Hand-over after the visit to a university robotics group. They drive test rovers by radio over desert ground that resembles the Moon's, and write their own navigation software. They want a four-wheeled research rover with an arm that holds their laser scanner. They change instruments constantly, so everything inside must be reachable in the field.

**Volume and price:** two a year. A middle-priced research machine: cost counts, but lost field days count more.

**Size:** at most 1.35 m long, 1.35 m wide and 1.7 m high, for their trailer; at most 95 kg empty.

**Payload:** 18 kg, as two 9 kg packages of up to 200 × 115 × 110 mm.

**Driving:**
- 0.6 m/s; short climbs of 30° empty and 25° laden.
- Clears a 140 mm stone.
- With one front wheel on a 300 mm rock, the other three still carry, and the cameras pitch no more than 15°.
- Bumps of 2 g in any direction.
- If power or radio fails, it stops and holds on the laden slope. A dead rover can be pushed.

**Supply:** 24 V, to suit their chargers; 500 W in steady driving; 45 minutes at that power.

**Their equipment:**
- Six STD-bus cards, 114 × 165 mm, at 20 mm pitch.
- Four cameras with 1/4-inch tripod threads, lenses at least 1.25 m up. One stereo baseline of 100 to 150 mm, one of at least 750 mm.
- A round laser rangefinder head, 78 mm in diameter. It must draw lines across the ground, settable from 0.6 to 1.1 m ahead of the front wheels, and no more than 25 mm apart at full speed.

**Environment:** sand, dust and sun, −10 to +35 °C.

**Our side:** we are a small builder of special vehicles with machining, sheet work, welding, printing and wiring in house. Outside suppliers cover casting, forging, moulding, forming, extrusion, gears, grinding and finishes.

## Design

**Four wheels on the ground**

The 300 mm rock decides the layout. A rigid frame would rock and leave one wheel in the air. Springs on a rigid frame would each have to give 75 mm one way or the other, and would overload the raised wheel and the one diagonal to it. I split the chassis instead into two long bodies, side by side on one free cross pivot, with two wheels each. At a wheelbase of 784 mm the rock turns one body by asin(300/784) = 22.5° against the other. I allow 45° each way, and rubber buffers end the travel.

Steered wheels lose on room. A wheel 436 mm across and 170 wide sweeps a circle of 468 mm, and two of those leave 1,350 − 936 = 414 mm between them. Two bodies of 300 and a gap of 84 need 684. So the rover steers by skidding, and I keep the wheelbase shorter than the 962 mm between the wheels' middles, which eases a turn.

Each body is a tub of 1.2 mm 5052 sheet, cut by laser, bent and welded. Its floor and ends are one strip of 1.4 kg; a cast one with 4 mm walls would weigh over three times that and need a pattern for four castings a year. Welding moves thin sheet, so nothing that must line up depends on it. The drives' hard points are pinned to the outer wall's own holes and bonded afterwards. Each body's two pivot bearings share one turned housing, and its far end is fixed wherever it comes to lie.

The pivot carries a real moment, because the wheels stand outside the bodies. I take 107 kg laden, so 525 N under each side. Wheels of 86 N and a loaded body of 400 N leave (525 − 86) × 0.481 − 400 × 0.192 = 134 Nm. Bearings 153 mm apart then see 880 N, or 2.6 kN when a 2 g bump adds to the weight, against a static rating of about 11 kN. Squeezed 30 mm apart near the gap, they would see 13.4 kN. The tube through them is 60 mm outside and 50 inside, so the seven leads between the bodies pass through the axis and only twist.

**Drives and wheels**

At 0.6 m/s a 218 mm wheel radius needs 158°/s, which a 150:1 gearhead takes from a motor at 3,950 rpm. I buy flat disc-armature gearmotors rated 22.7 Nm, with 45 Nm peak. Four at rating push 4 × 22.7 / 0.218 = 416 N. The slope pulls 89 × 9.81 × sin 30° = 437 N empty and 107 × 9.81 × sin 25° = 444 N laden, so the rating falls short even before rolling resistance. A laden skid turn at a friction of 0.8 asks 0.8 × 262 × 392/481 × 0.218 = 37 Nm per wheel. Climbs and turns are therefore short duties between rating and peak. A larger motor would cover them continuously, but it costs mass and power that level driving never uses.

A 0.5 Nm spring brake sits on each motor shaft, where the gearing multiplies it: 4 × 0.5 × 150 / 0.218 = 1,380 N. A latching lever releases it for pushing, and its switch keeps the rover from being armed until the lever is back.

The axle housing reaches into the hollow wheel, so the outboard bearing lies only 29 mm from the tread's middle. With the rover on two wheels that bearing carries 525 × 81/52 = 818 N. Behind the wall the same pair would carry more than twice that, and take the gearhead's place.

Each wheel is a rolled drum closed by two spun shells 1.2 mm thick. Eight wheels a year justify a spinning mandrel but no casting die. The back shell is a cone that starts at the hub's edge, since a flat disc there would flex under side load. Twenty PA12 cleats per wheel are sintered, which needs no tool for either hand. They are screwed on from outside and so are changed with the wheel in place.

**Cameras and scanner**

A mast fixed to one body would pitch 22.5° on the rock. Mine clamps to the pivot tube, and a slider on it is joined by two equal links of 415 mm to the front of one body and the rear of the other. That kite halves the angle: 11.3°. A bevel differential would do the same, but its gears would need a case sealed against dust. The slider runs 174 mm up and 184 down, in acetal bushes.

A crossbar of 30 mm tube carries the cameras at 305 and 435 mm to each side, on pinch brackets that slide for other baselines.

The scanner hangs on an arm 290 mm ahead of the mast. Nodding the whole head would need a second drive. The rover's own travel already gives the second direction, so one motor spins a 45° mirror at 2,400 rpm. That is 40 lines a second, 15 mm apart at full speed. A clamp bolt sets the tilt between 32° and 52°.

**Inside, and putting it together**

Each body holds two 12 V, 22 Ah lead-acid batteries low beside the pivot, two servo amplifiers, and a filtered fan in the tail. Batteries of 17 Ah come in the same case and weigh about 1.2 kg less each, but in frost they would last only some 39 minutes. The card cage is 176 mm tall and would hit the lid if it stood on its tray, so it sits in a well 46 mm deep and its cards pull out upward. A payload tray hangs in each nose, 218 × 126 mm inside and 123 deep. In 1.5 mm sheet it would see 165 MPa under a lengthwise 2 g, and beside the welds the metal is only good for about 65. The sheet bends and twists there, so its stress falls with the square of the thickness: 3 mm brings it to 165 × (1.5 / 3)² = 41 MPa, or 43 with the tray's own extra weight. That costs 0.9 kg for both trays. Lids are thermoformed ASA with 4 to 5 mm of play, which covers weld scatter and shrinking in frost. Stop buttons, key, brake levers and a radio-loss watchdog all cut the current to contactors and brakes.

Thick brackets, plates and clamps are milled from 6061, round parts are turned, and axles are 42CrMo4. At two rovers a year only the wheel shells' mandrels and the lids' forming plug deserve a tool.

The tubs are welded and painted first. Then come hard points, pivot units, axle units and the gearmotors that they centre. The mast is clamped on the tube, both bodies slide on, and locknuts take out the play. Harness, trays, batteries, wheels, lids, cameras and scanner follow.

**Against the brief**

- Size: met; 1,220 × 1,182 mm, and about 1,500 high over the cameras, against 1,350 × 1,350 and 1,700.
- Mass: to be weighed; the pieces add up to about 89 kg against 95, the bought ones by estimate. My own budget was 78, which I overrun by 11.
- Packages: met, 200 × 115 × 110 mm in 218 × 126 × 123. Payload: see bumps. Under the lid its bow crosses the tray, so two more screws must come out to change a package.
- Speed: to be tested on a low battery; 0.6 m/s needs 3,950 of the motor's 4,000 rpm at 24 V.
- Climbs: peak torque covers them, 4 × 45 / 0.218 = 826 N against 444; motor heat and grip are to be tested.
- Stone: met, about 163 mm under the lowest screw heads against 140.
- Rock and camera pitch: met, 22.5° of 45° used, and 11.3° of 15°.
- Bumps: to be tested. I estimate 43 MPa in the payload tray under a lengthwise 2 g, against a yield of about 65 beside the welds, and about 106 MPa at the wheel back's hub edge in laden skid turns, against a fatigue limit near 117. The wheel's margin is too thin for an estimate: the clamped edge must be worked out before release, and the back made thicker than 1.2 mm if it fails.
- Stopping and holding: without power or radio the spring brakes close, 1,380 N against 444; the watchdog and the wheels' grip on the slope are to be tested. Pushing: to be tested; four levers under the lids free the brakes, but the 150:1 gearheads still drag.
- 24 V: met, 2 × 12 V in series; whether their chargers suit lead-acid is to be asked. 500 W: to be tested; at rating the wheels take 4 × 22.7 × 2.76 = 250 W and the motors give 4 × 80 = 320, so 180 must cover motor losses and electronics. Level driving's draw is still to be worked out.
- 45 minutes: to be tested, warm and in frost; 4 × 12 × 22 = 1,056 Wh, of which perhaps 60 % comes out at this rate, gives 76 minutes. At −10 °C lead-acid yields about two thirds of that, some 51 minutes. I choose the make by its cold discharge curve.
- Cards: met, six slots at 20 mm.
- Cameras: met; lenses 1.42 m up against 1.25, baselines 130 (100 to 150) and 870 mm (at least 750).
- Scan line: met, from 0.47 to 1.29 m ahead of the wheels on level ground (asked: 0.6 to 1.1), 15 mm apart against 25.
- Dust, sun and temperature: to be tested.
- Field access: met; lids, cards, batteries, wheels and cleats come off from outside or above. The front gearmotors lie under the payload trays, which costs eight more screws a side. Any gearmotor's own screws lie behind its wheel, which comes off first.
- Price: not costed; parts and hours must be added up before release.

design.py (build123d, millimetres) builds the pieces and their assembly, and ends with product, the parts list, where each made piece names the folder of its shop programs. Its other words: bodies: what moves as one, the first standing still; joins: how the copies of a body hold; joints: a tree, each at 0 in the pose drawn; stops: copies that meet at the end of a range; loops: pins that close a linkage; couples: gears, screws, belts and cables; rolls: how it runs on the floor; cables: drawn only; order: each copy with the way it comes from, and how far; show: about six seconds of the product at work; along: threaded on before the wire is fixed; carries: the load of its use; yearly: how many are made in a year; spec: the ratings, loads, sizes and flows of such a product; drives: what moves each axis; tools: tool points with their payload; unit: two parts of one bought reducer or screw. Part 1 of 4:

FILE: design.py
"""Twin-body lunar rover with a pitch-averaging camera mast and a line-scanning laser.

x runs across to the rover's left, the front is -y, z is up.
"""

import functools
import math
from collections import defaultdict, namedtuple

from build123d import *


# ---- Axes
WHEEL_R = 218                   # over the cleats; also the height of the axles
WHEELBASE = 784
AXLE_Y = WHEELBASE / 2
PIVOT_Z = 250                   # just above the axle line
PIVOT_RANGE = 45                # one body against the other, each way
GEAR_RATIO = 150

GAP, BODY_W, BODY_L = 84, 300, 870
INNER_X = GAP / 2
OUTER_X = INNER_X + BODY_W
MID_X = INNER_X + BODY_W / 2
END_Y = BODY_L / 2
SKIN, LIGHT, PLATE = 1.2, 1.5, 2        # sheet for the hull, for bulkheads and decks, and for brackets
BEND_R = 2
FLOOR_Z, KNEE_Z, RIM_Z = 165, 215, 472
BEVEL = 23                      # set-back of the lower nose
SOLE_Z = FLOOR_Z + SKIN         # top of the floor
ROOM_W = BODY_W - 2 * SKIN
RIM_W, END_RIM_W = 30, 18
SKID_Z, SKID_UNDER = 294, 45
SKID_RIVETS = [(x, z) for x in (-118, 118) for z in (235, 285)]
VENT_AT = {-1: (280, 400), 1: (-242, 306)}          # on the right and the left inner wall: each body's air leaves at its nose
VENT_SLOTS, VENT_PITCH, VENT_L, VENT_W, VENT_MAT = 6, 12, 60, 6, (84, 78, 4)
FAN_Z, FAN_D, FAN_PITCH, FAN_T, FAN_HOLE, FILTER_T = 385, 76, 71.5, 25, 4.4, 5      # 80 mm fan in the tail
SWITCH_X, SWITCH_Z, SWITCH_D = 92, (325, 420), 22   # IEC 60947-5 panel holes in the tail
SEAM_T, SEAM_Y, SEAM_Z = 3, (-430, -280), (262, 460)
RUB_Y, RUB_Z = -200, 260
RUB_RIVETS = [(-405, 240), (-300, 185), (-220, 240)]
EYE_AT = (-355, 316)

LID_Z, LID_LIP_Z, LID_TOP = 464, 478, 512
LID_T, LID_DRAFT, LID_BEVEL, LID_R = 2.2, 3, 42, 4
LID_PLAY = (4, 5)               # at each side and each end: room for the tub's square corners, the scatter of welding and forming, and 0.9 of shrinking in frost
LID_SHEET = 3                   # before it is drawn
GASKET_W, GASKET_T, GASKET_GAP = 11, 6, 4.1         # soft foam, 3.5 kPa when it is squeezed into the gap
SEAL_FRAME = (BODY_W + 2 * LID_PLAY[0] - 1.8, BODY_L + 2 * LID_PLAY[1] - 7)         # fits the lid above the gasket
SEAL_FRAME_T, SEAL_FRAME_LAP = 3, 1.5
CEILING_X, DOUBLER_W, DOUBLER_T = 145, 30, 3        # plates under the lid's roof
ANTENNA_PLATE_Y, ANTENNA_PLATE_T = (318, 388), 4
BOW_Y, BOW_W, BOW_FOOT_X, BOW_RISE_X, BOW_SCREW_X = 295, 40, 135, 114, 128
LID_SCREW_X = (-85, 101)        # screws inboard, knobs outboard: unequal, so that a lid fits one way round only
LID_HOLE, NECK_HOLE = 7, 16.5   # the holes let the lid grow 1 mm in the sun
KNOB_D, KNOB_H = 44, 13
WHIP_AT, WHIP_D, WHIP_L = (-116, 368), 25, 660      # on the lids, from the middle of the body
POST_AT, POST_D, POST_WALL, POST_L, CAP_D, CAP_H = (78, 338), 16, 2, 310, 58, 36
SOCKET_AT, ELBOW_AT, GLAND_AT = (28, 332), (108, 235), (108, -145)
COMPASS_AT, COMPASS_SIZE, COMPASS_PITCH = (-92, 30), 68, 48

FACE_T, BACK_T, DRUM_T = 1.2, 1.2, 2
SHELLS_T = FACE_T + BACK_T
DRUM_R, TREAD_W, DRUM_Z = 208, 170, -113
TREAD_Z = DRUM_Z + TREAD_W / 2
BOND, LIP_GAP = 0.1, 0.6        # adhesive fills the gap at the lips, which takes up the scatter of spinning and rolling
LIP_R, LAP = DRUM_R - DRUM_T - LIP_GAP, 18
CREST_Z, DISH_R, MOUTH_R, BACK_R = 82, 126, 156, 51
DISH_FILLET, MOUTH_FILLET, SHOULDER_FILLET = 45, 16, 29
CLEATS, CLEAT_L, CLEAT_FOOT, CLEAT_TIP, CLEAT_RAMP = 20, 164, 14, 6, 10
CLEAT_SCREW_Z, CLEAT_PILOT = 45, 2.3                # a cleat turns half a pitch from its middle to each screw
CLEAT_BOSS, CLEAT_WELL, CLEAT_SEAT = 9, 6, 2        # the screws' heads lie in wells, 5.6 under the tread
PEG_D, PEG_HOLE = 5, 5.1                            # in the middle of a cleat
CLEAT_TWIST = 360 / CLEATS * CLEAT_L / (2 * CLEAT_SCREW_Z)
PILOT_D, WHEEL_PCD, RING_D, RING_T = 50, 80, 100, 3

# ---- Wheel drives: z runs outward from the outer wall, x toward the motor's axis
MOTOR_OFFSET, MOTOR_ANGLE = 42, 50
HARD_T, HARD_WINDOW, HARD_WINDOW_X = 10, 40, 63
HARD_GAP, HARD_CHAMFER = 2, 2   # a hard point stands clear of the belly and of the weld's root
HARD_PINS, HARD_PIN_D, HARD_PIN_L, HARD_PIN_HOLE = [(-46, -28), (25, 50)], 5, 10, 5.2       # y and z from the rear axle
GEARBOX_Z = -SKIN - HARD_T
MOTOR_Z, BRAKE_Z, ENCODER_Z, DRIVE_END = -66, -98, -124, -146
GEARBOX_R, GEARBOX_NOSE_R, MOTOR_R, BRAKE_R, ENCODER_R = 60, 34, 58, 35, 22
GEARBOX_SCREW_R, GEARBOX_SCREW_ANGLES = 48, (-90, -35, 35, 90)
BRAKE_PCD, ENCODER_PCD, BRAKE_LEVER = 58, 34, 130
BRAKE_TURN = 30                 # a brake is turned on its motor, so that the front lever ends behind the payload tray and the rear one stands up
SPIGOT_D, FLANGE_D, FLANGE_T, BARREL_D, HOUSING_L, HOUSING_BORE, HOUSING_PCD = 54, 79, 5.5, 53, 130, 42, 68
ORING_Z, ORING_GROOVE, ORING_BORE, ORING_CORD = -8, 3.15, 50, 2.5
AXLE_D, AXLE_BEARING_D, AXLE_BEARING_W = 25, 47, 12                 # bearing 6005, clearance C3
BEARING_Z = (52, 104)
SHOULDER_Z = BEARING_Z[1] + AXLE_BEARING_W
LAND_D, SEAL_Z, SEAL_W = 30, 121, 7                                 # lip seal DIN 3760, 30 x 47 x 7
STUB_D, STUB_Z = 20, (22, 48)
COUPLING_D, COUPLING_Z, GRUB_Z, COUPLING_KEYWAY = 34, (-4, 47), 8, 6.05
HUB_Z, HUB_FLANGE_Z, WHEEL_Z, HUB_END, AXLE_END = 134, 157, 167, 175, 204
STUB_KEY, HUB_KEY = (6, 6, 3.5, 20, 35), (8, 7, 4, 28, 153)         # DIN 6885 A: width, height, depth in the shaft, length, middle
AMP_AT, UNIT_PITCH = (360, 370), 76
WALL_UNITS = {"outer": (-235, 400), "inner": (-160, 400), "inclinometer": (160, 400)}

# ---- Pivot: the mast stands on the tube, and each body turns on it in a housing with two bearings
TUBE_D, TUBE_BORE, TUBE_WAIST, TUBE_END, COLLAR_D = 60, 50, 57, 210, 64
PIVOT_BEARING_D, PIVOT_BEARING_W = 78, 10                           # bearing 61812
PIVOT_PLATE_T, PIVOT_PLATE_R, PIVOT_ARM_W = 15, 62, 40
PIVOT_PCD, PIVOT_ARM_SCREW_R, PIVOT_SCREW_SEAT = 108, 90, 8
PIVOT_X = (INNER_X - PIVOT_PLATE_T, 190)                            # ends of a housing
PIVOT_D, PIVOT_BORE, PIVOT_WAIST, PIVOT_SHOULDER = 84, 75, 80, (88, 4)
WEB_X, WEB_FLOAT, WEB_COLLAR, WEB_SCREW_AT = 174, 1.5, (132, 96, 6), (56, 36)       # the web's outer face; how far welding may move it
WASHER_T, LOCKNUT_T = 6, 11
BULKHEAD_Y, BULKHEAD_TOP, BULKHEAD_RIM, WAY_X, WAY_D, BULKHEAD_WINDOW = 80, 335, 26, 116, 44, (-72, 70)
STOP_R, STOP_D, STOP_POST_D, STOP_LIP_D, STOP_BASE_D = 120, 44, 24, 26, 32
STOP_L, STOP_BASE_H, STOP_RECESS, STOP_LIP, STOP_SEAT = 28, 5, 3, 2, 19

# ---- Mast
MAST_D, MAST_WALL, MAST_Z = 35, 2.5, (300, 1366)
FOOT_W, FOOT_R, FOOT_NECK, FOOT_H, FOOT_BOLTS = 46, 39, 24, 130, (80, 114)
FOOT_PINCH, FOOT_CHIN, FOOT_SLIT, FOOT_PINCH_PITCH = 41, 48, 5, 24
STOP_ANGLE = math.radians(PIVOT_RANGE / 2) + math.asin((FOOT_NECK + STOP_D / 2) / STOP_R)
SLIDER_Z, SLIDER_D, SLIDER_BORE, SLIDER_TOP, SLIDER_BUSH_L = 735, 50, 41, 54, 22
FORK_Y, FORK_W, FORK_SLOT, FORK_R = 38, 30, 12.1, 12
LINK_AT, LINK_D, EYE_REACH = (320, 430), 16, 28
EYE_D, EYE_W, EYE_BALL_W, EYE_L, EYE_THREAD = 24, 9, 12, 42, 25     # rod end M8 of ISO 12240-4, series K
LINK_L = math.hypot(LINK_AT[0] - FORK_Y, SLIDER_Z - LINK_AT[1])
ROD_L = round(LINK_L - 2 * EYE_REACH)
LINK_POST_D, LINK_POST_PCD, LINK_POST_L = 36, 26, INNER_X - SEAM_T - EYE_BALL_W / 2
HEAD_L, HEAD_W, HEAD_T, HEAD_SCREW_X = 160, 44, 12, 45
HEAD_TOP = MAST_Z[1] + HEAD_T
GUSSET_T, GUSSET_W, GUSSET_FOOT, GUSSET_H, GUSSET_SIDE = 3, 130, 44, 116, 30
HEAD_CLAMP_L, HEAD_CLAMP_H, HEAD_CLAMP_DROP, HEAD_BOLT_X = 62, 30, 82, 24       # between the gussets
JUNCTION_AT, JUNCTION_PITCH = (-40, -36), 24
BAR_Z, BAR_D, BAR_WALL, BAR_L = 1418, 30, 2, 920
BAR_BORE, MAST_BORE, MAST_SOCKET_D = BAR_D + 0.05, MAST_D + 0.05, MAST_D + 0.2
BAR_CLAMP_X, CLAMP_T, CLAMP_W, SLIT, PINCH = 68, 16, 44, 3, 22
CAMERA_X, CAMERA_TILT = (-435, -305, 305, 435), 18
PAD_Z, PAD_END, CAMERA_SCREW_Y, CAMERA_PIN_Y = 22, 62, 38, 53
COLOUR_PITCH = 40
BAR_TIE_X, BAR_TIE, CAMERA_LEAD_D, CAMERA_LEAD_SPLAY = (-155, 210), (7.6, 1.2), 5, 9      # two leads lie behind the bar, so many degrees above and below its middle
MAST_TIE_Z, BUNDLE_D = 1165, 12     # a tie holds the cameras' bundle behind the mast

# ---- Scanner: z runs up its axis, the beam leaves toward -y
ARM_Z, ARM_H, ARM_W, CHEEK_T, ARM_TAIL = 1000, 30, 44, 5, 170
TILT_Y, TILT, TILT_RANGE = -290, 42, 10
TILT_PIN_R, TILT_PIN_D, TILT_PIN_L, TILT_PIN_DEPTH = 10.5, 4, 12, 8       # ends the tilt in a slot of the cheek
ARM_BOLTS, ARM_PINCH_Y, GUIDE_Y, GUIDE_PITCH, GUIDE_HOLE = (-45, -28), 32, 142, 40, 24
SCAN_L, SCAN_R, HOOD_T, SPINE_Y, SPINE_T, SPINE_L = 350, 41, 1.5, 46, 4, 325
BACK_Y = SPINE_Y + SPINE_T
FRAME_T, BARREL_Z, DECK_Z = 10, 88, 160
RIM_WALL, RIM_SCREWS, FRAME_SCREW_Y, SPINE_SCREW_X = 10, (12, 38), 25, 26
WINDOW_OD, WINDOW_ID, APERTURE_D, RANGER_PCD = 80, 74, 46, 60
LUG_REACH, LUG_Z, LUG_SCREW_X = 26, 113, 13
SCAN_MOTOR_PILOT, SCAN_MOTOR_PCD, SCAN_SHAFT_D = 22, 34, 6
MIRROR_D, MIRROR_Z, MIRROR_L, RANGER_BOX_SCREWS = 40, 153, 31, (14, 42)

# ---- Equipment in the bodies, from the middle of the body
BATTERY, BATTERY_Y, BATTERY_PLAY, POLE_X, POLE_Y = (181, 76, 167), 150, 0.8, 66, 22
LOOP_Y, LOOP_D, LOOP_TAIL, WEBBING = -14, 32, 90, (25, 1.2)     # lifting loops
BATTERY_PAD, STRAP_STANDOFF = (30, 68, 7), 6        # foam under the strap, squeezed by a third
MOUNT_X, MOUNT_Y, MOUNT_H = 82, 94, 15
STRAP_W, STRAP_END, STUD_Y = 30, 85, 202
LANE_X, LANE_Z, LANE_W, LANE_PITCH = 119, 341, 53, 4.8      # the harness passes beside the batteries: signals along the inner wall, power along the outer
DECK_Y, DECK_L, DECK_X, DECK_FOOT_X, DECK_SCREW_X, DECK_TOP = 258, 84, 98, 119, 111, 184
POWER_X, POWER_PITCH = {"bus": -30, "contactor": 45}, 44
BOARD, STANDOFF = (184, 76, 1.6), 8
BOARD_HOLES = [(x, k * y) for x, y in ((-86, 32), (-10, 18), (86, 32)) for k in (-1, 1)]
BOARD_PLUGS = {"loop A": (-70, 30), "supply": (-52, 30), "fan": (-36, 30), "rear encoder": (-18, 30), "rear amplifier": (1, 30), "rear brake": (21, 30),
               "contactor": (36, 30), "loop B": (52, 30), "inclinometer": (70, 30),
               "outlet A": (-72, -28), "outlet B": (-58, -28), "front brake": (-43, -28), "front encoder": (-26, -28),
               "front amplifier": (-6, -28), "start": (14, -28), "trunk": (40, -28), "stop link": (68, -28)}
TRAY_X, TRAY_Y, TRAY_Z, TRAY_RIM = 92, 110, BULKHEAD_TOP + MOUNT_H, 14
WELL_Y, WELL_DEPTH = 73, 46     # the cage stands upright, sunk between the bulkheads, and its cards pull out upward
CAGE, CAGE_SCREWS, CARD_PITCH = (124, 134, 176), [(x, y) for x in (-45, 45) for y in (-48, 48)], 20
CARD = (114, 1.6, 165)          # STD bus, IEEE 961
PAYLOAD_X, PAYLOAD_Y, PAYLOAD_Z = 112, (-410, -272), 346        # a tray for 9 kg hangs in each nose
PAYLOAD_DROP, PAYLOAD_INSET = 7, 3      # its ends stop so far under the rim, and stand in from its edges by a fillet weld
PAYLOAD_T, PAYLOAD_R = 3, 4.5   # its sheet, thick enough for the soft metal beside the welds, and the inside of its bends
PAYLOAD_FLANGE_X, PAYLOAD_EAR, PAYLOAD_SCREW_X, PAYLOAD_SCREW_Y = 133, 22, 127, (-398, -330, -261)
TIE_PITCH, TIE_SLOT, TIE_SLOT_X, PAYLOAD_HANDLE = (75, 90), (28, 5), 96, (90, 26)
SENSORS, SENSOR_PITCH = {"gyro": (10, -52), "roll": (75, 10), "interface": (-30, 45)}, 40

# ---- Threads: pitch, clearance hole
PITCH = {3: 0.5, 4: 0.7, 5: 0.8, 6: 1.0, 8: 1.25}
CLEAR = {3: 3.4, 4: 4.5, 5: 5.5, 6: 6.6, 8: 9.0}
CLINCH = {4: (5.4, 7.9), 5: (6.4, 8.7)}
RIVET_HOLE, STANDOFF_HOLE, LEAD = 4.2, {3: 4.2, 4: 7.1}, 0.5

X, Y, Z = Vector(1, 0, 0), Vector(0, 1, 0), Vector(0, 0, 1)
BASE = (Align.CENTER, Align.CENTER, Align.MIN)
CUT = Mode.SUBTRACT
BOTH = (-1, 1)


# ======================================================================== Features

# kind: "plain", "pocket" (ends in the drill's point), "reamed", "tapped" (through) or "blind" (tapped, with three pitches of core hole under the thread)
Drilled = namedtuple("Drilled", "at along d depth kind", defaults=["plain"])


def drill(holes):
    """Cuts the holes into the part that is being built."""
    for hole in holes:
        with Locations(Plane(hole.at, z_dir=hole.along)):
            Cylinder(hole.d / 2, hole.depth, align=BASE, mode=CUT)
            if hole.kind == "blind":
                Cylinder((hole.d - PITCH[hole.d]) / 2, hole.depth + 3 * PITCH[hole.d], align=BASE, mode=CUT)
            if hole.kind == "pocket":
                with Locations((0, 0, hole.depth)):
                    Cone(hole.d / 2, 0, 0.3 * hole.d, align=BASE, mode=CUT)


def down(spots, d, top, depth, kind="plain"):
    """Holes that go down from the height top."""
    return [Drilled((x, y, top), -Z, d, depth, kind) for x, y in spots]


def ring_of(count, pcd, start=0, centre=(0, 0)):
    """Points on a pitch circle."""
    return [polar(pcd / 2, start + k * 360 / count, centre) for k in range(count)]


def polar(radius, angle, centre=(0, 0)):
    return (centre[0] + radius * math.cos(math.radians(angle)), centre[1] + radius * math.sin(math.radians(angle)))


def disc(d, z0, z1, at=(0, 0), mode=Mode.ADD):
    with Locations((*at, z0)):
        Cylinder(d / 2, z1 - z0, align=BASE, mode=mode)


def block(w, d, z0, z1, at=(0, 0), mode=Mode.ADD):
    with Locations((*at, z0)):
        Box(w, d, z1 - z0, align=BASE, mode=mode)


def seat(d, top, depth, at=(0, 0)):
    """A bore from the height top, with a lead-in chamfer."""
    disc(d, top - depth, top, at, CUT)
    with Locations((*at, top - LEAD)):
        Cone(d / 2, d / 2 + LEAD, LEAD, align=BASE, mode=CUT)


def chamfered(points):
    """(r, z) or (r, z, chamfer) along a turned profile, from one end face to the other; r grows inward or outward as given."""
    out = []
    for k, point in enumerate(points):
        if len(point) == 2:
            out.append(point)
            continue
        r, z, c = point
        before = points[k - 1] if k else (r - c, z)
        after = points[k + 1] if k < len(points) - 1 else (r - c, z)
        for other in (before, after):
            run = math.hypot(other[0] - r, other[1] - z)
            out.append((r + (other[0] - r) * abs(c) / run, z + (other[1] - z) * abs(c) / run))
    return out


def sleeve(d, z0, z1, c=LEAD):
    """A plain turned diameter; a negative chamfer makes it a bore."""
    return chamfered([(d / 2, z0, c), (d / 2, z1, c)])


def half_section(outside, inside=None):
    """The sketch that a turned piece is revolved from."""
    inside = inside or [(0, outside[0][1]), (0, outside[-1][1])]
    with BuildSketch(Plane.XZ) as section:
        with BuildLine():
            Polyline(*outside, *inside[::-1], close=True)
        make_face()
    return section.sketch


def rounded(points, radius):
    """A closed outline with one radius, or one for each corner."""
    radii = radius if isinstance(radius, (list, tuple)) else [radius] * len(points)
    with BuildSketch() as outline:
        with BuildLine():
            Polyline(*points, close=True)
        make_face()
        for point, r in zip(points, radii):
            if r:
                fillet(outline.vertices().sort_by_distance((*point, 0))[0], r)
    return outline.sketch


def folded(points, t, inner=BEND_R):
    """The section of bent sheet: one face runs through the points, the metal lies to its left. inner: the inside radius of each bend."""
    line = [Vector(*p) for p in points]
    ways = [(b - a).normalized() for a, b in zip(line, line[1:])]
    lefts = [Z.cross(way) for way in ways]
    mitres = [lefts[0], *((a + b) / (1 + a.dot(b)) for a, b in zip(lefts, lefts[1:])), lefts[-1]]
    other = [p + m * t for p, m in zip(line, mitres)]
    radii = inner if isinstance(inner, (list, tuple)) else [inner] * (len(line) - 2)
    hollow = [a.cross(b).Z > 0 for a, b in zip(ways, ways[1:])]
    near = [0, *(r + t * h for r, h in zip(radii, hollow)), 0]
    far = [0, *(r + t * (not h) for r, h in zip(radii, hollow)), 0]
    return rounded([(p.X, p.Y) for p in line + other[::-1]], near + far[::-1])


# ======================================================================== Bodies

HULL = [(-END_Y, RIM_Z), (-END_Y, KNEE_Z), (BEVEL - END_Y, FLOOR_Z), (END_Y - BEVEL, FLOOR_Z), (END_Y, KNEE_Z), (END_Y, RIM_Z)]
WALL_TOP = RIM_Z - SKIN - BEND_R
STOPS, ARM_SCREWS = ([(k * r * math.sin(STOP_ANGLE), r * math.cos(STOP_ANGLE)) for k in BOTH] for r in (STOP_R, PIVOT_ARM_SCREW_R))
PIVOT_SCREWS = ring_of(6, PIVOT_PCD) + ARM_SCREWS
LINK_POST_SCREWS = ring_of(3, LINK_POST_PCD, 90)
HOUSING_SCREWS = ring_of(6, HOUSING_PCD)
GEARBOX_SCREWS = [polar(GEARBOX_SCREW_R, angle, (MOTOR_OFFSET, 0)) for angle in GEARBOX_SCREW_ANGLES]
FAN_SCREWS = ring_of(4, FAN_PITCH * math.sqrt(2), 45)
RIM_SCREWS_AT = [(BOW_SCREW_X, BOW_Y), *((PAYLOAD_SCREW_X, y) for y in PAYLOAD_SCREW_Y)]       # at both ends, so that the outer wall serves either body


def through_wall(spots, d, centre=(0, 0), depth=SKIN):
    """Holes at (y, z) through a plate that stands on x = 0."""
    return [Drilled((0, centre[0] + y, centre[1] + z), X, d, depth) for y, z in spots]


def about_axle(spots):
    """Points of a drive's face, seen from the rear axle as (y, z)."""
    c, s = math.cos(math.radians(MOTOR_ANGLE)), math.sin(math.radians(MOTOR_ANGLE))
    return [(-u * c - v * s, u * s - v * c) for u, v in spots]


def side_wall():
    """What both walls have: the hull's outline and a rim for gasket, bows and payload tray. The outer face is x = 0."""
    with BuildPart() as wall:
        bend = BEND_R + SKIN
        extrude(Plane.YZ * rounded([(y, min(z, WALL_TOP)) for y, z in HULL], [0, bend, bend, bend, bend, 0]), SKIN, dir=X)
        extrude(Plane.XZ * folded([(RIM_W, RIM_Z), (0, RIM_Z), (0, WALL_TOP - 10)], SKIN), END_Y, both=True)
        drill(down([(BODY_W / 2 - x, k * y) for x, y in RIM_SCREWS_AT for k in BOTH], CLINCH[4][0], RIM_Z, SKIN))
    return wall.part


def make_outer_wall():
    with BuildPart() as wall:
        add(side_wall())
        for end in BOTH:
            axle = (end * AXLE_Y, WHEEL_R)
            drill(through_wall([(0, 0)], SPIGOT_D + 1, axle))
            drill(through_wall([(end * y, z) for y, z in about_axle(HOUSING_SCREWS + GEARBOX_SCREWS)], CLEAR[6], axle))
            drill(through_wall([(end * y, z) for y, z in HARD_PINS], HARD_PIN_HOLE, axle))
            drill(through_wall([(0, k * UNIT_PITCH / 2) for k in BOTH], CLEAR[4], (end * AMP_AT[0], AMP_AT[1])))
    return wall.part


def inner_wall(s):
    """The right one is turned round in its body, so that only the air outlets differ."""
    with BuildPart() as wall:
        add(side_wall())
        drill(through_wall([(0, PIVOT_Z)], PIVOT_SHOULDER[0] + 1) + through_wall(PIVOT_SCREWS, CLINCH[5][0], (0, PIVOT_Z)))
        drill(through_wall(LINK_POST_SCREWS, CLEAR[5], (-LINK_AT[0], LINK_AT[1])))
        drill(through_wall([EYE_AT], CLEAR[6]) + through_wall(RUB_RIVETS, RIVET_HOLE))
        for unit in WALL_UNITS.values():
            drill(through_wall([(0, k * UNIT_PITCH / 2) for k in BOTH], CLEAR[4], unit))
        with BuildSketch(Plane.YZ):
            with Locations(VENT_AT[s]), GridLocations(VENT_PITCH, 0, VENT_SLOTS, 1):
                SlotOverall(VENT_L, VENT_W, rotation=90)
        extrude(amount=SKIN, mode=CUT)
    return wall.part


def make_right_inner_wall():
    return inner_wall(-1)


def make_left_inner_wall():
    return inner_wall(1)


def make_belly():
    """Floor, bevelled noses and end walls in one wrap."""
    with BuildPart() as belly:
        extrude(Plane.YZ * folded([(END_RIM_W - END_Y, RIM_Z), *HULL, (END_Y - END_RIM_W, RIM_Z)], SKIN), ROOM_W / 2, both=True)
        for k in BOTH:      # room for the walls' rims
            block(2 * (RIM_W + 1), BODY_L, WALL_TOP, RIM_Z, (k * BODY_W / 2, 0), CUT)
        drill([Drilled((x, k * END_Y, z), -k * Y, RIVET_HOLE, SKIN) for x, z in SKID_RIVETS for k in BOTH])
        tail = [(0, FAN_Z, FAN_D), *((k * SWITCH_X, z, SWITCH_D + 0.4) for k in BOTH for z in SWITCH_Z), *((x, FAN_Z + z, CLEAR[4]) for x, z in FAN_SCREWS)]
        drill([Drilled((x, END_Y, z), -Y, d, SKIN) for x, z, d in tail])
        drill(down([(j * DECK_SCREW_X, k * DECK_Y) for j in BOTH for k in BOTH], CLEAR[4], SOLE_Z, SKIN))
    return belly.part


def make_nose_skid():
    with BuildPart() as skid:
        line = [(BEVEL + SKID_UNDER - END_Y, FLOOR_Z), HULL[2], HULL[1], (-END_Y, SKID_Z)]
        extrude(Plane.YZ * folded(line, SKIN, BEND_R + SKIN), ROOM_W / 2, both=True)
        drill([Drilled((x, -END_Y, z), -Y, RIVET_HOLE, SKIN) for x, z in SKID_RIVETS])
    return skid.part


def make_seam_plate():
    """Doubler under the link post."""
    with BuildPart() as plate:
        extrude(Plane.YZ * rounded([(SEAM_Y[j], SEAM_Z[k]) for j, k in ((0, 0), (1, 0), (1, 1), (0, 1))], 5), SEAM_T, dir=X)
        drill(through_wall(LINK_POST_SCREWS, CLEAR[5], (-LINK_AT[0], LINK_AT[1]), SEAM_T) + through_wall([EYE_AT], CLEAR[6], depth=SEAM_T))
    return plate.part


def make_rub_plate():
    """Takes the stones that the gap between the bodies catches."""
    with BuildPart() as plate:
        extrude(Plane.YZ * rounded([(-END_Y, RUB_Z), HULL[1], HULL[2], (RUB_Y, FLOOR_Z), (RUB_Y, RUB_Z)], 4), SKIN, dir=X)
        drill(through_wall(RUB_RIVETS, RIVET_HOLE))
    return plate.part


def bulkhead(end):
    """Stands before (-1) or behind (1) the pivot; its face on the web is y = 0, and x = 0 is the middle of the body."""
    with BuildPart() as sheet:
        line = [(0, SOLE_Z), (0, BULKHEAD_TOP), (end * BULKHEAD_RIM, BULKHEAD_TOP)]
        extrude(Plane.YZ * folded(line[::-end], LIGHT), ROOM_W / 2, both=True)
        drill([Drilled((x, 0, PIVOT_Z), end * Y, d, LIGHT) for x, d in ((WAY_X, WAY_D), BULKHEAD_WINDOW)])
        for x, d in ((-MOUNT_X, CLINCH[4][0]), (0, STANDOFF_HOLE[4]), (MOUNT_X, CLINCH[4][0])):
            drill(down([(x, end * (MOUNT_Y - BULKHEAD_Y))], d, BULKHEAD_TOP, LIGHT))
    return sheet.part


def make_front_bulkhead():
    return bulkhead(-1)


def make_rear_bulkhead():
    return bulkhead(1)


HARD_WINDOW_AT = about_axle([(HARD_WINDOW_X, 0)])[0]
HARD_POINT_HOLES = (down(about_axle(HOUSING_SCREWS), 6, HARD_T, HARD_T, "tapped") + down(about_axle(GEARBOX_SCREWS), CLEAR[6], HARD_T, HARD_T)
                    + down(HARD_PINS, HARD_PIN_D, HARD_T, HARD_T, "reamed"))


def hull_corner(gap, back, top):
    """From the rear axle: a line along the floor, the nose and the end wall, so far inside the belly."""
    inset, lean = SKIN + gap, math.atan2(BEVEL, KNEE_Z - FLOOR_Z)
    end, sole = END_Y - AXLE_Y - inset, FLOOR_Z - WHEEL_R + inset
    nose = [(END_Y - AXLE_Y - BEVEL - inset * math.tan(math.pi / 4 - lean / 2), sole), (end, KNEE_Z - WHEEL_R + inset * math.tan(lean / 2))]
    return [(back, sole), *nose, (end, top)]


def hard_point_outline():
    return rounded([*hull_corner(HARD_GAP, -45, 65), (10, 95), (-45, 95), (-88, 55), (-88, -5)], 6)


def hard_point_blank():
    with BuildPart() as blank:
        extrude(hard_point_outline(), HARD_T, dir=Z)
        chamfer(blank.edges().filter_by(Axis.Z, reverse=True), HARD_CHAMFER)
    return blank.part


def make_corner_bond():
    """Epoxy paste in the gap between a hard point and the belly; it takes up what welding has moved."""
    with BuildPart() as bond:
        back, top = -38, 58
        extrude(rounded([*hull_corner(0, back, top), (back, top)], [0, BEND_R, BEND_R, 0, 0]), HARD_T, dir=Z)
        add(hard_point_blank(), mode=CUT)
    return bond.part


def make_hard_point():
    """Leads a wheel's moment into the wall, the floor and the end wall. Two pins place it from the wall that has the drive's holes; turned over,
    it serves the other end."""
    with BuildPart() as plate:
        add(hard_point_blank())
        seat(SPIGOT_D, HARD_T, HARD_T)
        with Locations((0, 0, 0)):
            Cone(SPIGOT_D / 2 + LEAD, SPIGOT_D / 2, LEAD, align=BASE, mode=CUT)
        disc(HARD_WINDOW, 0, HARD_T, HARD_WINDOW_AT, CUT)
        drill(HARD_POINT_HOLES)
    return plate.part


# ======================================================================== Lids

LID_H = LID_TOP - LID_Z


@functools.cache
def lid_body(skin, below=0):
    """The lid's inside (skin 0) or outside (skin LID_T), from z = -below."""
    lean = math.tan(math.radians(LID_DRAFT))
    half_w, half_l, top, foot = BODY_W / 2 + LID_PLAY[0] + skin, END_Y + LID_PLAY[1] + skin, LID_H - LID_T + skin, -below - 20
    knee = LID_LIP_Z - LID_Z - 1 + 0.4 * skin
    flat = END_Y + LID_PLAY[1] - LID_BEVEL + 0.35 * skin
    side = [(half_l - lean * foot, foot), (half_l - lean * knee, knee), (flat, top)]
    across = [(half_w - lean * foot, foot), (half_w - lean * top, top), (half_w - lean * (top + 5), top + 5)]
    with BuildPart() as body:
        extrude(Plane.YZ * rounded(side + [(-y, z) for y, z in side[::-1]], [0, 12 + skin, 20 + skin, 20 + skin, 12 + skin, 0]), BODY_W, both=True)
        ends = [across[0], across[2]]
        extrude(Plane.XZ * rounded(ends + [(-x, z) for x, z in ends[::-1]], 0), BODY_L, both=True, mode=Mode.INTERSECT)
        flanks = [f for f in body.faces() if abs(f.normal_at().X) > 0.9]
        fillet([e for f in flanks for e in f.edges() if e.center().Z > foot + 1], LID_R + skin)
        block(BODY_L, 2 * BODY_L, foot - 1, -below, mode=CUT)
    return body.part


LID_SCREW_HOLES = {s: down([(s * x, k * BOW_Y) for x in LID_SCREW_X for k in BOTH], LID_HOLE, LID_H, LID_T) for s in BOTH}
RIGHT_LID_HOLES = LID_SCREW_HOLES[-1] + down([WHIP_AT, POST_AT, SOCKET_AT, ELBOW_AT, GLAND_AT], NECK_HOLE, LID_H, LID_T)
COMPASS_SCREWS = [(0, k * COMPASS_PITCH / 2) for k in BOTH]
LEFT_LID_HOLES = (LID_SCREW_HOLES[1] + down([COMPASS_AT], NECK_HOLE, LID_H, LID_T)
                  + down([(COMPASS_AT[0] + x, COMPASS_AT[1] + y) for x, y in COMPASS_SCREWS], CLEAR[4], LID_H, LID_T))


def lid(holes):
    with BuildPart() as shell:
        add(lid_body(LID_T))
        add(lid_body(0, 1), mode=CUT)
        drill(holes)
    return shell.part


def make_right_lid():
    return lid(RIGHT_LID_HOLES)


def make_left_lid():
    return lid(LEFT_LID_HOLES)


def border(inset):
    """A line round the hull's rim, from where its flat begins."""
    return BODY_W - 2 * (SKIN + BEND_R + inset), BODY_L - 2 * (SKIN + BEND_R + inset)


def make_lid_gasket():
    """A dust seal on the flat of the rim."""
    with BuildPart() as gasket:
        with BuildSketch():
            RectangleRounded(*border(0), LID_R + GASKET_W)
            RectangleRounded(*border(GASKET_W), LID_R, mode=CUT)
        extrude(amount=GASKET_T)
    return gasket.part


def make_seal_frame():
    """Cemented into the lid, where it stiffens the skirt and presses the gasket."""
    with BuildPart() as frame:
        with BuildSketch():
            RectangleRounded(*SEAL_FRAME, LID_R + 2)
            RectangleRounded(*border(GASKET_W + SEAL_FRAME_LAP), LID_R, mode=CUT)
        extrude(amount=SEAL_FRAME_T)
    return frame.part


ANTENNA_NECKS = [WHIP_AT, POST_AT, SOCKET_AT]


def make_antenna_plate():
    """The antennas' ground plane; it leads a knock on them into the lid's folds."""
    with BuildPart() as plate:
        extrude(rounded([(j * CEILING_X, ANTENNA_PLATE_Y[k]) for j, k in ((-1, 0), (1, 0), (1, 1), (-1, 1))], 6), ANTENNA_PLATE_T, dir=Z)
        drill(down(ANTENNA_NECKS, NECK_HOLE, ANTENNA_PLATE_T, ANTENNA_PLATE_T))
    return plate.part


def make_lid_doubler():
    """Carries the lid screws' pull out to the skirts."""
    with BuildPart() as strip:
        with BuildSketch():
            RectangleRounded(2 * CEILING_X, DOUBLER_W, 6)
        extrude(amount=DOUBLER_T)
        drill(down([(x, 0) for x in LID_SCREW_X], LID_HOLE, DOUBLER_T, DOUBLER_T))
    return strip.part


BOW_H = LID_TOP - LID_T - DOUBLER_T - RIM_Z


def make_lid_bow():
    """Ties the walls together and carries the lid."""
    with BuildPart() as bow:
        half = [(BOW_RISE_X, BOW_H - PLATE), (BOW_RISE_X, 0), (BOW_FOOT_X, 0)]
        extrude(Plane.XZ * folded([(-x, z) for x, z in half[::-1]] + half, PLATE), BOW_W / 2, both=True)
        drill(down([(k * BOW_SCREW_X, 0) for k in BOTH], CLEAR[4], PLATE, PLATE))
        drill(down([(x, 0) for x in LID_SCREW_X], CLINCH[5][0], BOW_H, PLATE))
    return bow.part


POST_BASE_H, POST_SOCKET, PANEL_THREAD = 24, 18, 16
POST_BASE_OUTSIDE = chamfered([(8, -PANEL_THREAD, 1), (8, -2.5), (6.8, -2.5), (6.8, 0), (34, 0, 0.3), (34, 10, 2), (13, 10), (13, POST_BASE_H, 1)])
POST_BASE_INSIDE = chamfered([(4.5, -PANEL_THREAD), (4.5, POST_BASE_H - POST_SOCKET), (POST_D / 2 + 0.05, POST_BASE_H - POST_SOCKET), (POST_D / 2 + 0.05, POST_BASE_H, -LEAD)])


def make_post_base():
    with BuildPart() as base:
        revolve(half_section(POST_BASE_OUTSIDE, POST_BASE_INSIDE), Axis.Z)
    return base.part


def make_antenna_post():
    with BuildPart() as post:
        disc(POST_D, 0, POST_L)
        disc(POST_D - 2 * POST_WALL, 0, POST_L, mode=CUT)
    return post.part


# ======================================================================== Wheels

WHEEL_SCREWS = ring_of(6, WHEEL_PCD)
CENTRE_HOLE = PILOT_D + 0.2
FACE_LINE = [(CENTRE_HOLE / 2, SHELLS_T), (DISH_R, SHELLS_T), (MOUTH_R, CREST_Z), (LIP_R, CREST_Z), (LIP_R, DRUM_Z + TREAD_W - LAP)]
FACE_RADII = [DISH_FILLET, MOUTH_FILLET, SHOULDER_FILLET]
BACK_LINE = [(CENTRE_HOLE / 2, BACK_T), (BACK_R, BACK_T), (LIP_R, DRUM_Z + LAP + 4), (LIP_R, DRUM_Z)]
BACK_RADII = [8, 8]
FACE_HOLES = down(WHEEL_SCREWS, CLEAR[6], SHELLS_T, FACE_T)
BACK_HOLES = down(WHEEL_SCREWS, CLEAR[6], BACK_T, BACK_T)


def make_wheel_face():
    """The rounded shoulder and recessed centre."""
    with BuildPart() as face:
        revolve(Plane.XZ * folded(FACE_LINE[::-1], FACE_T, FACE_RADII[::-1]), Axis.Z)
        drill(FACE_HOLES)
    return face.part


def make_wheel_back():
    """A cone that closes the wheel to a box. It starts at the hub's edge, so that no flat sheet has to bear a side load."""
    with BuildPart() as back:
        revolve(Plane.XZ * folded(BACK_LINE[::-1], BACK_T, BACK_RADII[::-1]), Axis.Z)
        drill(BACK_HOLES)
    return back.part


CLEAT_PITCH = 360 / CLEATS
PEG_ANGLES = [(k + 0.25) * CLEAT_PITCH for k in range(CLEATS)]      # the drum's seam lies between the holes
DRUM_HOLES = [hole for angle in PEG_ANGLES for hole in [(angle, 0, PEG_HOLE), *((angle + CLEAT_PITCH / 2, k * CLEAT_SCREW_Z, CLEAT_PILOT) for k in BOTH)]]


def radial(radius, angle, z):
    """A plane on a cylinder round z, looking outward."""
    return Plane((*polar(radius, angle), z), x_dir=Z, z_dir=(*polar(1, angle), 0))


def make_wheel_drum():
    with BuildPart() as drum:
        disc(2 * DRUM_R, -TREAD_W / 2, TREAD_W / 2)
        disc(2 * (DRUM_R - DRUM_T), -TREAD_W / 2, TREAD_W / 2, mode=CUT)
        for size in (PEG_HOLE, CLEAT_PILOT):
            with Locations(*[radial(DRUM_R, angle, z) for angle, z, d in DRUM_HOLES if d == size]):
                Cylinder(size / 2, 4 * DRUM_T, mode=CUT)
    return drum.part


def cleat(hand):
    """Its peg takes the shear, and the screws' holes let it grow. It is screwed
    from outside onto a bed of soft sealant, which a knife cuts, so that a worn one is changed with the wheel on the rover."""
    with BuildPart() as bar:
        with BuildSketch(Plane.XY.offset(-CLEAT_L / 2).rotated((0, 0, -hand * CLEAT_TWIST / 2))) as section:
            with BuildLine():
                toes = [(math.sqrt(DRUM_R ** 2 - (CLEAT_FOOT / 2) ** 2), k * CLEAT_FOOT / 2) for k in BOTH]
                Polyline(toes[0], (WHEEL_R, -CLEAT_TIP / 2), (WHEEL_R, CLEAT_TIP / 2), toes[1])
                ThreePointArc(toes[1], (DRUM_R, 0), toes[0])
            make_face()
        add(Solid.extrude_linear_with_rotation(section.face(), (0, 0, -CLEAT_L / 2), Z * CLEAT_L, hand * CLEAT_TWIST))
        for k in BOTH:
            ramp = [(DRUM_R + 3, k * (CLEAT_L / 2 + 1)), (WHEEL_R + 1, k * (CLEAT_L / 2 + 1)), (WHEEL_R + 1, k * (CLEAT_L / 2 - CLEAT_RAMP))]
            revolve(Plane.XZ * rounded(ramp, 0), Axis.Z, mode=CUT)
            with Locations(radial(DRUM_R, k * hand * CLEAT_PITCH / 2, k * CLEAT_SCREW_Z)):
                disc(CLEAT_BOSS, 1, WHEEL_R - DRUM_R - 0.2)
                disc(CLEAT_WELL, CLEAT_SEAT, WHEEL_R - DRUM_R + 1, mode=CUT)
                disc(CLEAR[3], -1, CLEAT_SEAT, mode=CUT)
        with Locations(radial(DRUM_R - DRUM_T / 2, 0, 0)):
            Cylinder(PEG_D / 2, 2 * DRUM_T)
    return bar.part


def make_right_hand_cleat():
    return cleat(1)


def make_left_hand_cleat():
    return cleat(-1)


def make_lip_bond():
    """The adhesive between a shell's lip and the drum."""
    return plain_ring(2 * LIP_R, 2 * (DRUM_R - DRUM_T), LAP)


def make_wheel_ring():
    with BuildPart() as ring:
        disc(RING_D, 0, RING_T)
        drill(down([(0, 0)], PILOT_D + 0.4, RING_T, RING_T) + down(WHEEL_SCREWS, CLEAR[6], RING_T, RING_T))
    return ring.part


# ======================================================================== Wheel drives

K6, G6, G7, N7 = 0.005, 0.015, 0.01, 0.01       # on the radius of a bearing's seats: shaft tight and sliding, bore sliding and tight
SEAT_R = AXLE_BEARING_D / 2 + G7                # the inner rings turn under the load and are pressed on; the outer ones slide in
AXLE_CLIP, BORE_CLIP = (23.9, 1.3), (49.5, 1.85)        # grooves for DIN 471 25 and DIN 472 47
AXLE_OUTSIDE = chamfered([
    (STUB_D / 2 - 0.02, STUB_Z[0], 1), (STUB_D / 2 - 0.02, STUB_Z[1]), (AXLE_D / 2 + K6, STUB_Z[1], LEAD),
    (AXLE_D / 2 + K6, BEARING_Z[0] - AXLE_CLIP[1]), (AXLE_CLIP[0] / 2, BEARING_Z[0] - AXLE_CLIP[1]), (AXLE_CLIP[0] / 2, BEARING_Z[0]),
    (AXLE_D / 2 + K6, BEARING_Z[0]), (AXLE_D / 2 + K6, SHOULDER_Z), (LAND_D / 2, SHOULDER_Z, 0.3), (LAND_D / 2, HUB_Z, 0.8),
    (AXLE_D / 2 - 0.015, HUB_Z), (AXLE_D / 2 - 0.015, HUB_END - 1, LEAD), (6.8, HUB_END - 1), (6.8, HUB_END + 2), (8, HUB_END + 2), (8, AXLE_END, 1.2)])
HOUSING_OUTSIDE = chamfered([
    (SPIGOT_D / 2 - 0.02, GEARBOX_Z + 0.5, 0.8), (SPIGOT_D / 2 - 0.02, ORING_Z), (ORING_BORE / 2, ORING_Z), (ORING_BORE / 2, ORING_Z + ORING_GROOVE),
    (SPIGOT_D / 2 - 0.02, ORING_Z + ORING_GROOVE), (SPIGOT_D / 2 - 0.02, 0), (FLANGE_D / 2, 0, LEAD), (FLANGE_D / 2, FLANGE_T, LEAD),
    (BARREL_D / 2, FLANGE_T), (BARREL_D / 2, HOUSING_L, 1)])
HOUSING_INSIDE = chamfered([
    (HOUSING_BORE / 2, GEARBOX_Z + 0.5, -LEAD), (HOUSING_BORE / 2, BEARING_Z[0]), (SEAT_R, BEARING_Z[0]), (SEAT_R, SHOULDER_Z),
    (BORE_CLIP[0] / 2, SHOULDER_Z), (BORE_CLIP[0] / 2, SHOULDER_Z + BORE_CLIP[1]), (SEAT_R, SHOULDER_Z + BORE_CLIP[1]), (SEAT_R, HOUSING_L, -1)])
HOUSING_HOLES = [Drilled((x, y, 0), Z, CLEAR[6], FLANGE_T) for x, y in HOUSING_SCREWS]
HUB_OUTSIDE = chamfered([(20, HUB_Z, 1), (20, HUB_FLANGE_Z), (49, HUB_FLANGE_Z, LEAD), (49, WHEEL_Z, LEAD), (PILOT_D / 2 - 0.05, WHEEL_Z), (PILOT_D / 2 - 0.05, HUB_END, 1)])
HUB_INSIDE = sleeve(AXLE_D, HUB_Z, HUB_END, -0.4)
HUB_HOLES = down(WHEEL_SCREWS, 6, WHEEL_Z, WHEEL_Z - HUB_FLANGE_Z, "tapped")
COUPLING_OUTSIDE, COUPLING_INSIDE = sleeve(COUPLING_D, *COUPLING_Z), sleeve(STUB_D + 0.02, *COUPLING_Z, -1)
HUB_WASHER_OUTSIDE, HUB_WASHER_INSIDE = sleeve(38, 0, WASHER_T), sleeve(16.5, 0, WASHER_T, -0.3)
SPACER_L = BEARING_Z[1] - BEARING_Z[0] - AXLE_BEARING_W
SPACER_OUTSIDE, SPACER_INSIDE = sleeve(31, 0, SPACER_L, 0.3), sleeve(AXLE_D + 0.2, 0, SPACER_L, -0.3)
OUTER_SPACER_L = SPACER_L - 0.1
OUTER_SPACER_OUTSIDE, OUTER_SPACER_INSIDE = sleeve(AXLE_BEARING_D - 0.2, 0, OUTER_SPACER_L, 0.3), sleeve(43, 0, OUTER_SPACER_L, -0.3)


def key_floor(key, d):
    return d / 2 - key[2]


def key_roof(key, d):
    return key_floor(key, d) + key[1] + 0.3


COUPLING_HOLES = [Drilled((COUPLING_D / 2, 0, GRUB_Z), -X, 5, COUPLING_D / 2 - key_roof(STUB_KEY, STUB_D), "tapped")]


def make_axle():
    with BuildPart() as axle:
        revolve(half_section(AXLE_OUTSIDE), Axis.Z)
        for key, d in ((STUB_KEY, STUB_D), (HUB_KEY, AXLE_D)):
            with BuildSketch(Plane.YZ.offset(key_floor(key, d))):
                with Locations((0, key[4])):
                    SlotOverall(key[3], key[0], rotation=90)
            extrude(amount=key[1], mode=CUT)
    return axle.part


def make_axle_housing():
    with BuildPart() as housing:
        revolve(half_section(HOUSING_OUTSIDE, HOUSING_INSIDE), Axis.Z)
        drill(HOUSING_HOLES)
    return housing.part


def make_hub():
    with BuildPart() as hub:
        revolve(half_section(HUB_OUTSIDE, HUB_INSIDE), Axis.Z)
        block(key_roof(HUB_KEY, AXLE_D), HUB_KEY[0], HUB_Z, HUB_END, (key_roof(HUB_KEY, AXLE_D) / 2, 0), CUT)
        drill(HUB_HOLES)
    return hub.part


def make_hub_washer():
    """Thick enough to bridge the hub's bore."""
    with BuildPart() as washer:
        revolve(half_section(HUB_WASHER_OUTSIDE, HUB_WASHER_INSIDE), Axis.Z)
    return washer.part


def make_coupling():
    with BuildPart() as coupling:
        revolve(half_section(COUPLING_OUTSIDE, COUPLING_INSIDE), Axis.Z)
        block(key_roof(STUB_KEY, STUB_D), COUPLING_KEYWAY, *COUPLING_Z, (key_roof(STUB_KEY, STUB_D) / 2, 0), CUT)
        drill(COUPLING_HOLES)
    return coupling.part


def make_bearing_spacer():
    with BuildPart() as spacer:
        revolve(half_section(SPACER_OUTSIDE, SPACER_INSIDE), Axis.Z)
    return spacer.part


def make_outer_spacer():
    """Pushes the inboard outer ring home, so that no force of assembly runs through the balls."""
    with BuildPart() as spacer:
        revolve(half_section(OUTER_SPACER_OUTSIDE, OUTER_SPACER_INSIDE), Axis.Z)
    return spacer.part


# ======================================================================== Pivot

WALL_X = INNER_X + SKIN
JOURNAL_R, RAMP = TUBE_D / 2 - G6, 5            # the inner rings slide on, so that the locknuts can take the play out of the bearings
RELIEF_Z = (PIVOT_X[0] + PIVOT_BEARING_W + 2, PIVOT_X[1] - PIVOT_BEARING_W - 2)
TUBE_THREAD_Z = PIVOT_X[1] + 5


def waist(r, waist_r, z0, z1):
    """A recess with a ramp at each end."""
    return [(r, z0), (waist_r, z0 + RAMP), (waist_r, z1 - RAMP), (r, z1)]


TUBE_RELIEF = waist(JOURNAL_R, TUBE_WAIST / 2, *RELIEF_Z)
TUBE_HALF = [*TUBE_RELIEF, (JOURNAL_R, PIVOT_X[1] + 1), (TUBE_WAIST / 2, PIVOT_X[1] + 1), (TUBE_WAIST / 2, TUBE_THREAD_Z), (JOURNAL_R, TUBE_THREAD_Z), (JOURNAL_R, TUBE_END, 1.5)]
TUBE_OUTSIDE = chamfered([*((r, -z, *c) for r, z, *c in TUBE_HALF[::-1]), (JOURNAL_R, FOOT_W / 2), (COLLAR_D / 2, FOOT_W / 2, 0.3), (COLLAR_D / 2, PIVOT_X[0], 0.3),
                          (JOURNAL_R, PIVOT_X[0]), *TUBE_HALF])
TUBE_INSIDE = sleeve(TUBE_BORE, -TUBE_END, TUBE_END, -1)
PIVOT_SPACER_L = PIVOT_X[0] - FOOT_W / 2
PIVOT_SPACER_OUTSIDE, PIVOT_SPACER_INSIDE = sleeve(66, 0, PIVOT_SPACER_L, 0.3), sleeve(TUBE_D + 0.2, 0, PIVOT_SPACER_L, -0.3)
THRUST_OUTSIDE, THRUST_INSIDE = sleeve(66, 0, WASHER_T, 0.3), sleeve(TUBE_D + 0.2, 0, WASHER_T, -0.3)

PIVOT_R, PIVOT_SEAT_R = PIVOT_D / 2 - 0.03, PIVOT_BEARING_D / 2 - N7
PIVOT_RELIEF = waist(PIVOT_R, PIVOT_WAIST / 2, INNER_X + PIVOT_SHOULDER[1] + 3, WEB_X - 4)
PIVOT_OUTSIDE = chamfered([(PIVOT_R, PIVOT_X[0], LEAD), (PIVOT_R, INNER_X), (PIVOT_SHOULDER[0] / 2, INNER_X, 0.3), (PIVOT_SHOULDER[0] / 2, INNER_X + PIVOT_SHOULDER[1], LEAD),
                           (PIVOT_R, INNER_X + PIVOT_SHOULDER[1]), *PIVOT_RELIEF, (PIVOT_R, PIVOT_X[1], 1)])
PIVOT_SEAT_Z = (PIVOT_X[0] + PIVOT_BEARING_W, PIVOT_X[1] - PIVOT_BEARING_W)
PIVOT_INSIDE = chamfered([(PIVOT_SEAT_R, PIVOT_X[0], -LEAD), (PIVOT_SEAT_R, PIVOT_SEAT_Z[0]), (PIVOT_BORE / 2, PIVOT_SEAT_Z[0]), (PIVOT_BORE / 2, PIVOT_SEAT_Z[1]),
                          (PIVOT_SEAT_R, PIVOT_SEAT_Z[1]), (PIVOT_SEAT_R, PIVOT_X[1], -LEAD)])
PIVOT_COUNTERBORE, STOP_FLOOR = 10, PIVOT_PLATE_T - STOP_RECESS
PIVOT_PLATE_HOLES = down(PIVOT_SCREWS, CLEAR[5], PIVOT_SCREW_SEAT, PIVOT_SCREW_SEAT) + down(STOPS, 8, STOP_FLOOR, STOP_FLOOR, "tapped")
WEB_SCREWS = [(j * WEB_SCREW_AT[0], k * WEB_SCREW_AT[1]) for j in BOTH for k in BOTH]


def make_pivot_tube():
    with BuildPart() as tube:
        revolve(half_section(TUBE_OUTSIDE, TUBE_INSIDE), Axis.Z)
    return tube.part


def make_pivot_housing():
    """Holds both bearings of a body in line, whatever welding has done to the tub."""
    with BuildPart() as barrel:
        revolve(half_section(PIVOT_OUTSIDE, PIVOT_INSIDE), Axis.Z)
    return barrel.part


def pivot_plate_outline():
    """x runs along the body and y up; the mast's bolts swing between the arms."""
    with BuildSketch() as outline:
        Circle(PIVOT_PLATE_R)
        for y, z in STOPS:
            SlotCenterPoint((y / 2, z / 2), (y, z), PIVOT_ARM_W)
        fillet([v for v in outline.vertices() if abs(Vector(v).length - PIVOT_PLATE_R) < 0.01 and v.Y > 1], 12)
    return outline.sketch


def make_pivot_plate():
    """Lies on the inner wall, in the gap, and carries the housing and the stops."""
    with BuildPart() as plate:
        extrude(pivot_plate_outline(), PIVOT_PLATE_T)
        disc(PIVOT_D, 0, PIVOT_PLATE_T, mode=CUT)
        Cone(PIVOT_D / 2 + LEAD, PIVOT_D / 2, LEAD, align=BASE, mode=CUT)
        for at in STOPS:
            seat(STOP_BASE_D, PIVOT_PLATE_T, STOP_RECESS, at)
        drill(PIVOT_PLATE_HOLES + down(PIVOT_SCREWS, PIVOT_COUNTERBORE, PIVOT_PLATE_T, PIVOT_PLATE_T - PIVOT_SCREW_SEAT))
    return plate.part


def make_pivot_web():
    """Welded between the bulkheads; the housing's far end passes through its notch without touching."""
    with BuildPart() as web:
        low, top = SOLE_Z - PIVOT_Z, WEB_COLLAR[1] / 2
        with BuildSketch():
            with Locations((0, (low + top) / 2)):
                Rectangle(2 * BULKHEAD_Y, top - low)
            SlotCenterPoint((0, top), (0, 0), PIVOT_D + 2 * WEB_FLOAT, mode=CUT)
        extrude(amount=PLATE)
        drill(down(WEB_SCREWS, CLINCH[5][0], PLATE, PLATE))
    return web.part


def make_web_collar():
    """Finds its place on the housing, and is bonded and screwed to the web there."""
    with BuildPart() as collar:
        with BuildSketch():
            RectangleRounded(*WEB_COLLAR[:2], 10)
            Circle(PIVOT_D / 2 + BOND, mode=CUT)
        extrude(amount=WEB_COLLAR[2])
        drill(down(WEB_SCREWS, 5 + 2 * WEB_FLOAT, WEB_COLLAR[2], WEB_COLLAR[2]))
    return collar.part


def make_pivot_spacer():
    with BuildPart() as spacer:
        revolve(half_section(PIVOT_SPACER_OUTSIDE, PIVOT_SPACER_INSIDE), Axis.Z)
    return spacer.part


def make_thrust_washer():
    with BuildPart() as washer:
        revolve(half_section(THRUST_OUTSIDE, THRUST_INSIDE), Axis.Z)
    return washer.part


STOP_OUTSIDE = chamfered([(STOP_BASE_D / 2 - 0.03, 0, LEAD), (STOP_BASE_D / 2 - 0.03, STOP_BASE_H, 0.3), (STOP_POST_D / 2, STOP_BASE_H), (STOP_POST_D / 2, STOP_L - STOP_LIP),
                          (STOP_LIP_D / 2, STOP_L - STOP_LIP), (STOP_LIP_D / 2, STOP_L, LEAD)])
STOP_INSIDE = [(CLEAR[8] / 2, 0), (CLEAR[8] / 2, STOP_SEAT), (7, STOP_SEAT), (7, STOP_L)]


def make_stop_post():
    """Bears 1.9 kN when the laden rover stands on two diagonal wheels. The recess takes the shear, and the lip lies 9 under the rubber."""
    with BuildPart() as post:
        revolve(half_section(STOP_OUTSIDE, STOP_INSIDE), Axis.Z)
    return post.part


# ======================================================================== Mast

def pinch_holes(at, along, size, near, far, slit=SLIT):
    """A screw across a slit: clearance in the near jaw, thread in the far one. at is the middle of the slit."""
    at = Vector(at)
    return [Drilled(at - along * near, along, CLEAR[size], near - slit / 2), Drilled(at + along * (slit / 2), along, size, far - slit / 2, "tapped")]


BUSH_PRESS, BUSH_GROOVE = 0.045, (-13.25, -8.75, 1.2)       # on the radius; from, to and depth
FOOT_SOCKET = FOOT_H - (MAST_Z[0] - PIVOT_Z)
FOOT_HOLES = down([(0, y) for y in FOOT_BOLTS], CLEAR[6], FOOT_W, FOOT_W)
FOOT_PINCHES = [pinch_holes((0, -FOOT_PINCH, (FOOT_W + k * FOOT_PINCH_PITCH) / 2), X, 6, FOOT_NECK, FOOT_NECK, FOOT_SLIT) for k in BOTH]
BUSH_R, GROOVE_R = SLIDER_BORE / 2 + BUSH_PRESS, SLIDER_BORE / 2 - BUSH_GROOVE[2]
SLIDER_BUSH_OUTSIDE = chamfered([(BUSH_R, -SLIDER_BUSH_L, 0.8), (BUSH_R, BUSH_GROOVE[0]), (GROOVE_R, BUSH_GROOVE[0]), (GROOVE_R, BUSH_GROOVE[1]), (BUSH_R, BUSH_GROOVE[1]),
                                 (BUSH_R, 0), (23.5, 0), (23.5, 2, 0.3)])
SLIDER_BUSH_INSIDE = sleeve(MAST_D + 0.35, -SLIDER_BUSH_L, 2, -0.4)


def foot_outline():
    with BuildSketch() as outline:
        Circle(FOOT_R)
        with Locations((0, (FOOT_H - FOOT_CHIN) / 2)):
            RectangleRounded(2 * FOOT_NECK, FOOT_H + FOOT_CHIN, 2)
        corners = [v for v in outline.vertices() if abs(Vector(v).length - FOOT_R) < 0.01]
        fillet([v for v in corners if abs(v.Y) > 1], 11)
    return outline.sketch


def make_mast_foot():
    """A slit clamp on the pivot tube, so that all four bearings hold the mast sideways."""
    with BuildPart() as foot:
        extrude(foot_outline(), FOOT_W)
        seat(TUBE_D, FOOT_W, FOOT_W)
        block(FOOT_SLIT, 2 * FOOT_PINCH, 0, FOOT_W, (0, -FOOT_PINCH), CUT)
        with Locations(Plane((0, FOOT_H, FOOT_W / 2), z_dir=Y)):
            seat(MAST_SOCKET_D, 0, FOOT_SOCKET)
        drill(FOOT_HOLES + sum(FOOT_PINCHES, []))
    return foot.part


MAST_L = MAST_Z[1] - MAST_Z[0]
MAST_HOLES = [Drilled((MAST_D / 2, 0, PIVOT_Z + h - MAST_Z[0]), -X, CLEAR[6], MAST_D) for h in FOOT_BOLTS]


def make_mast_tube():
    with BuildPart() as mast:
        disc(MAST_D, 0, MAST_L)
        disc(MAST_D - 2 * MAST_WALL, 0, MAST_L, mode=CUT)
        drill(MAST_HOLES)
    return mast.part


SLIDER_HOLES = [Drilled((FORK_W / 2, k * FORK_Y, 0), -X, 8, FORK_W, "reamed") for k in BOTH]
BUSH_SCREW_HOLES = [Drilled((SLIDER_D / 2, 0, z), -X, 4, (SLIDER_D - SLIDER_BORE) / 2 + 0.2, "tapped") for z in (SLIDER_TOP - SLIDER_BUSH_L / 2, SLIDER_BUSH_L / 2 - FORK_R)]


def slider_outline():
    with BuildSketch() as outline:
        Circle(SLIDER_D / 2)
        RectangleRounded(FORK_W, 2 * (FORK_Y + FORK_R), 3)
        fillet([v for v in outline.vertices() if abs(Vector(v).length - SLIDER_D / 2) < 0.01 and abs(v.Y) > 1], 9)
    return outline.sketch
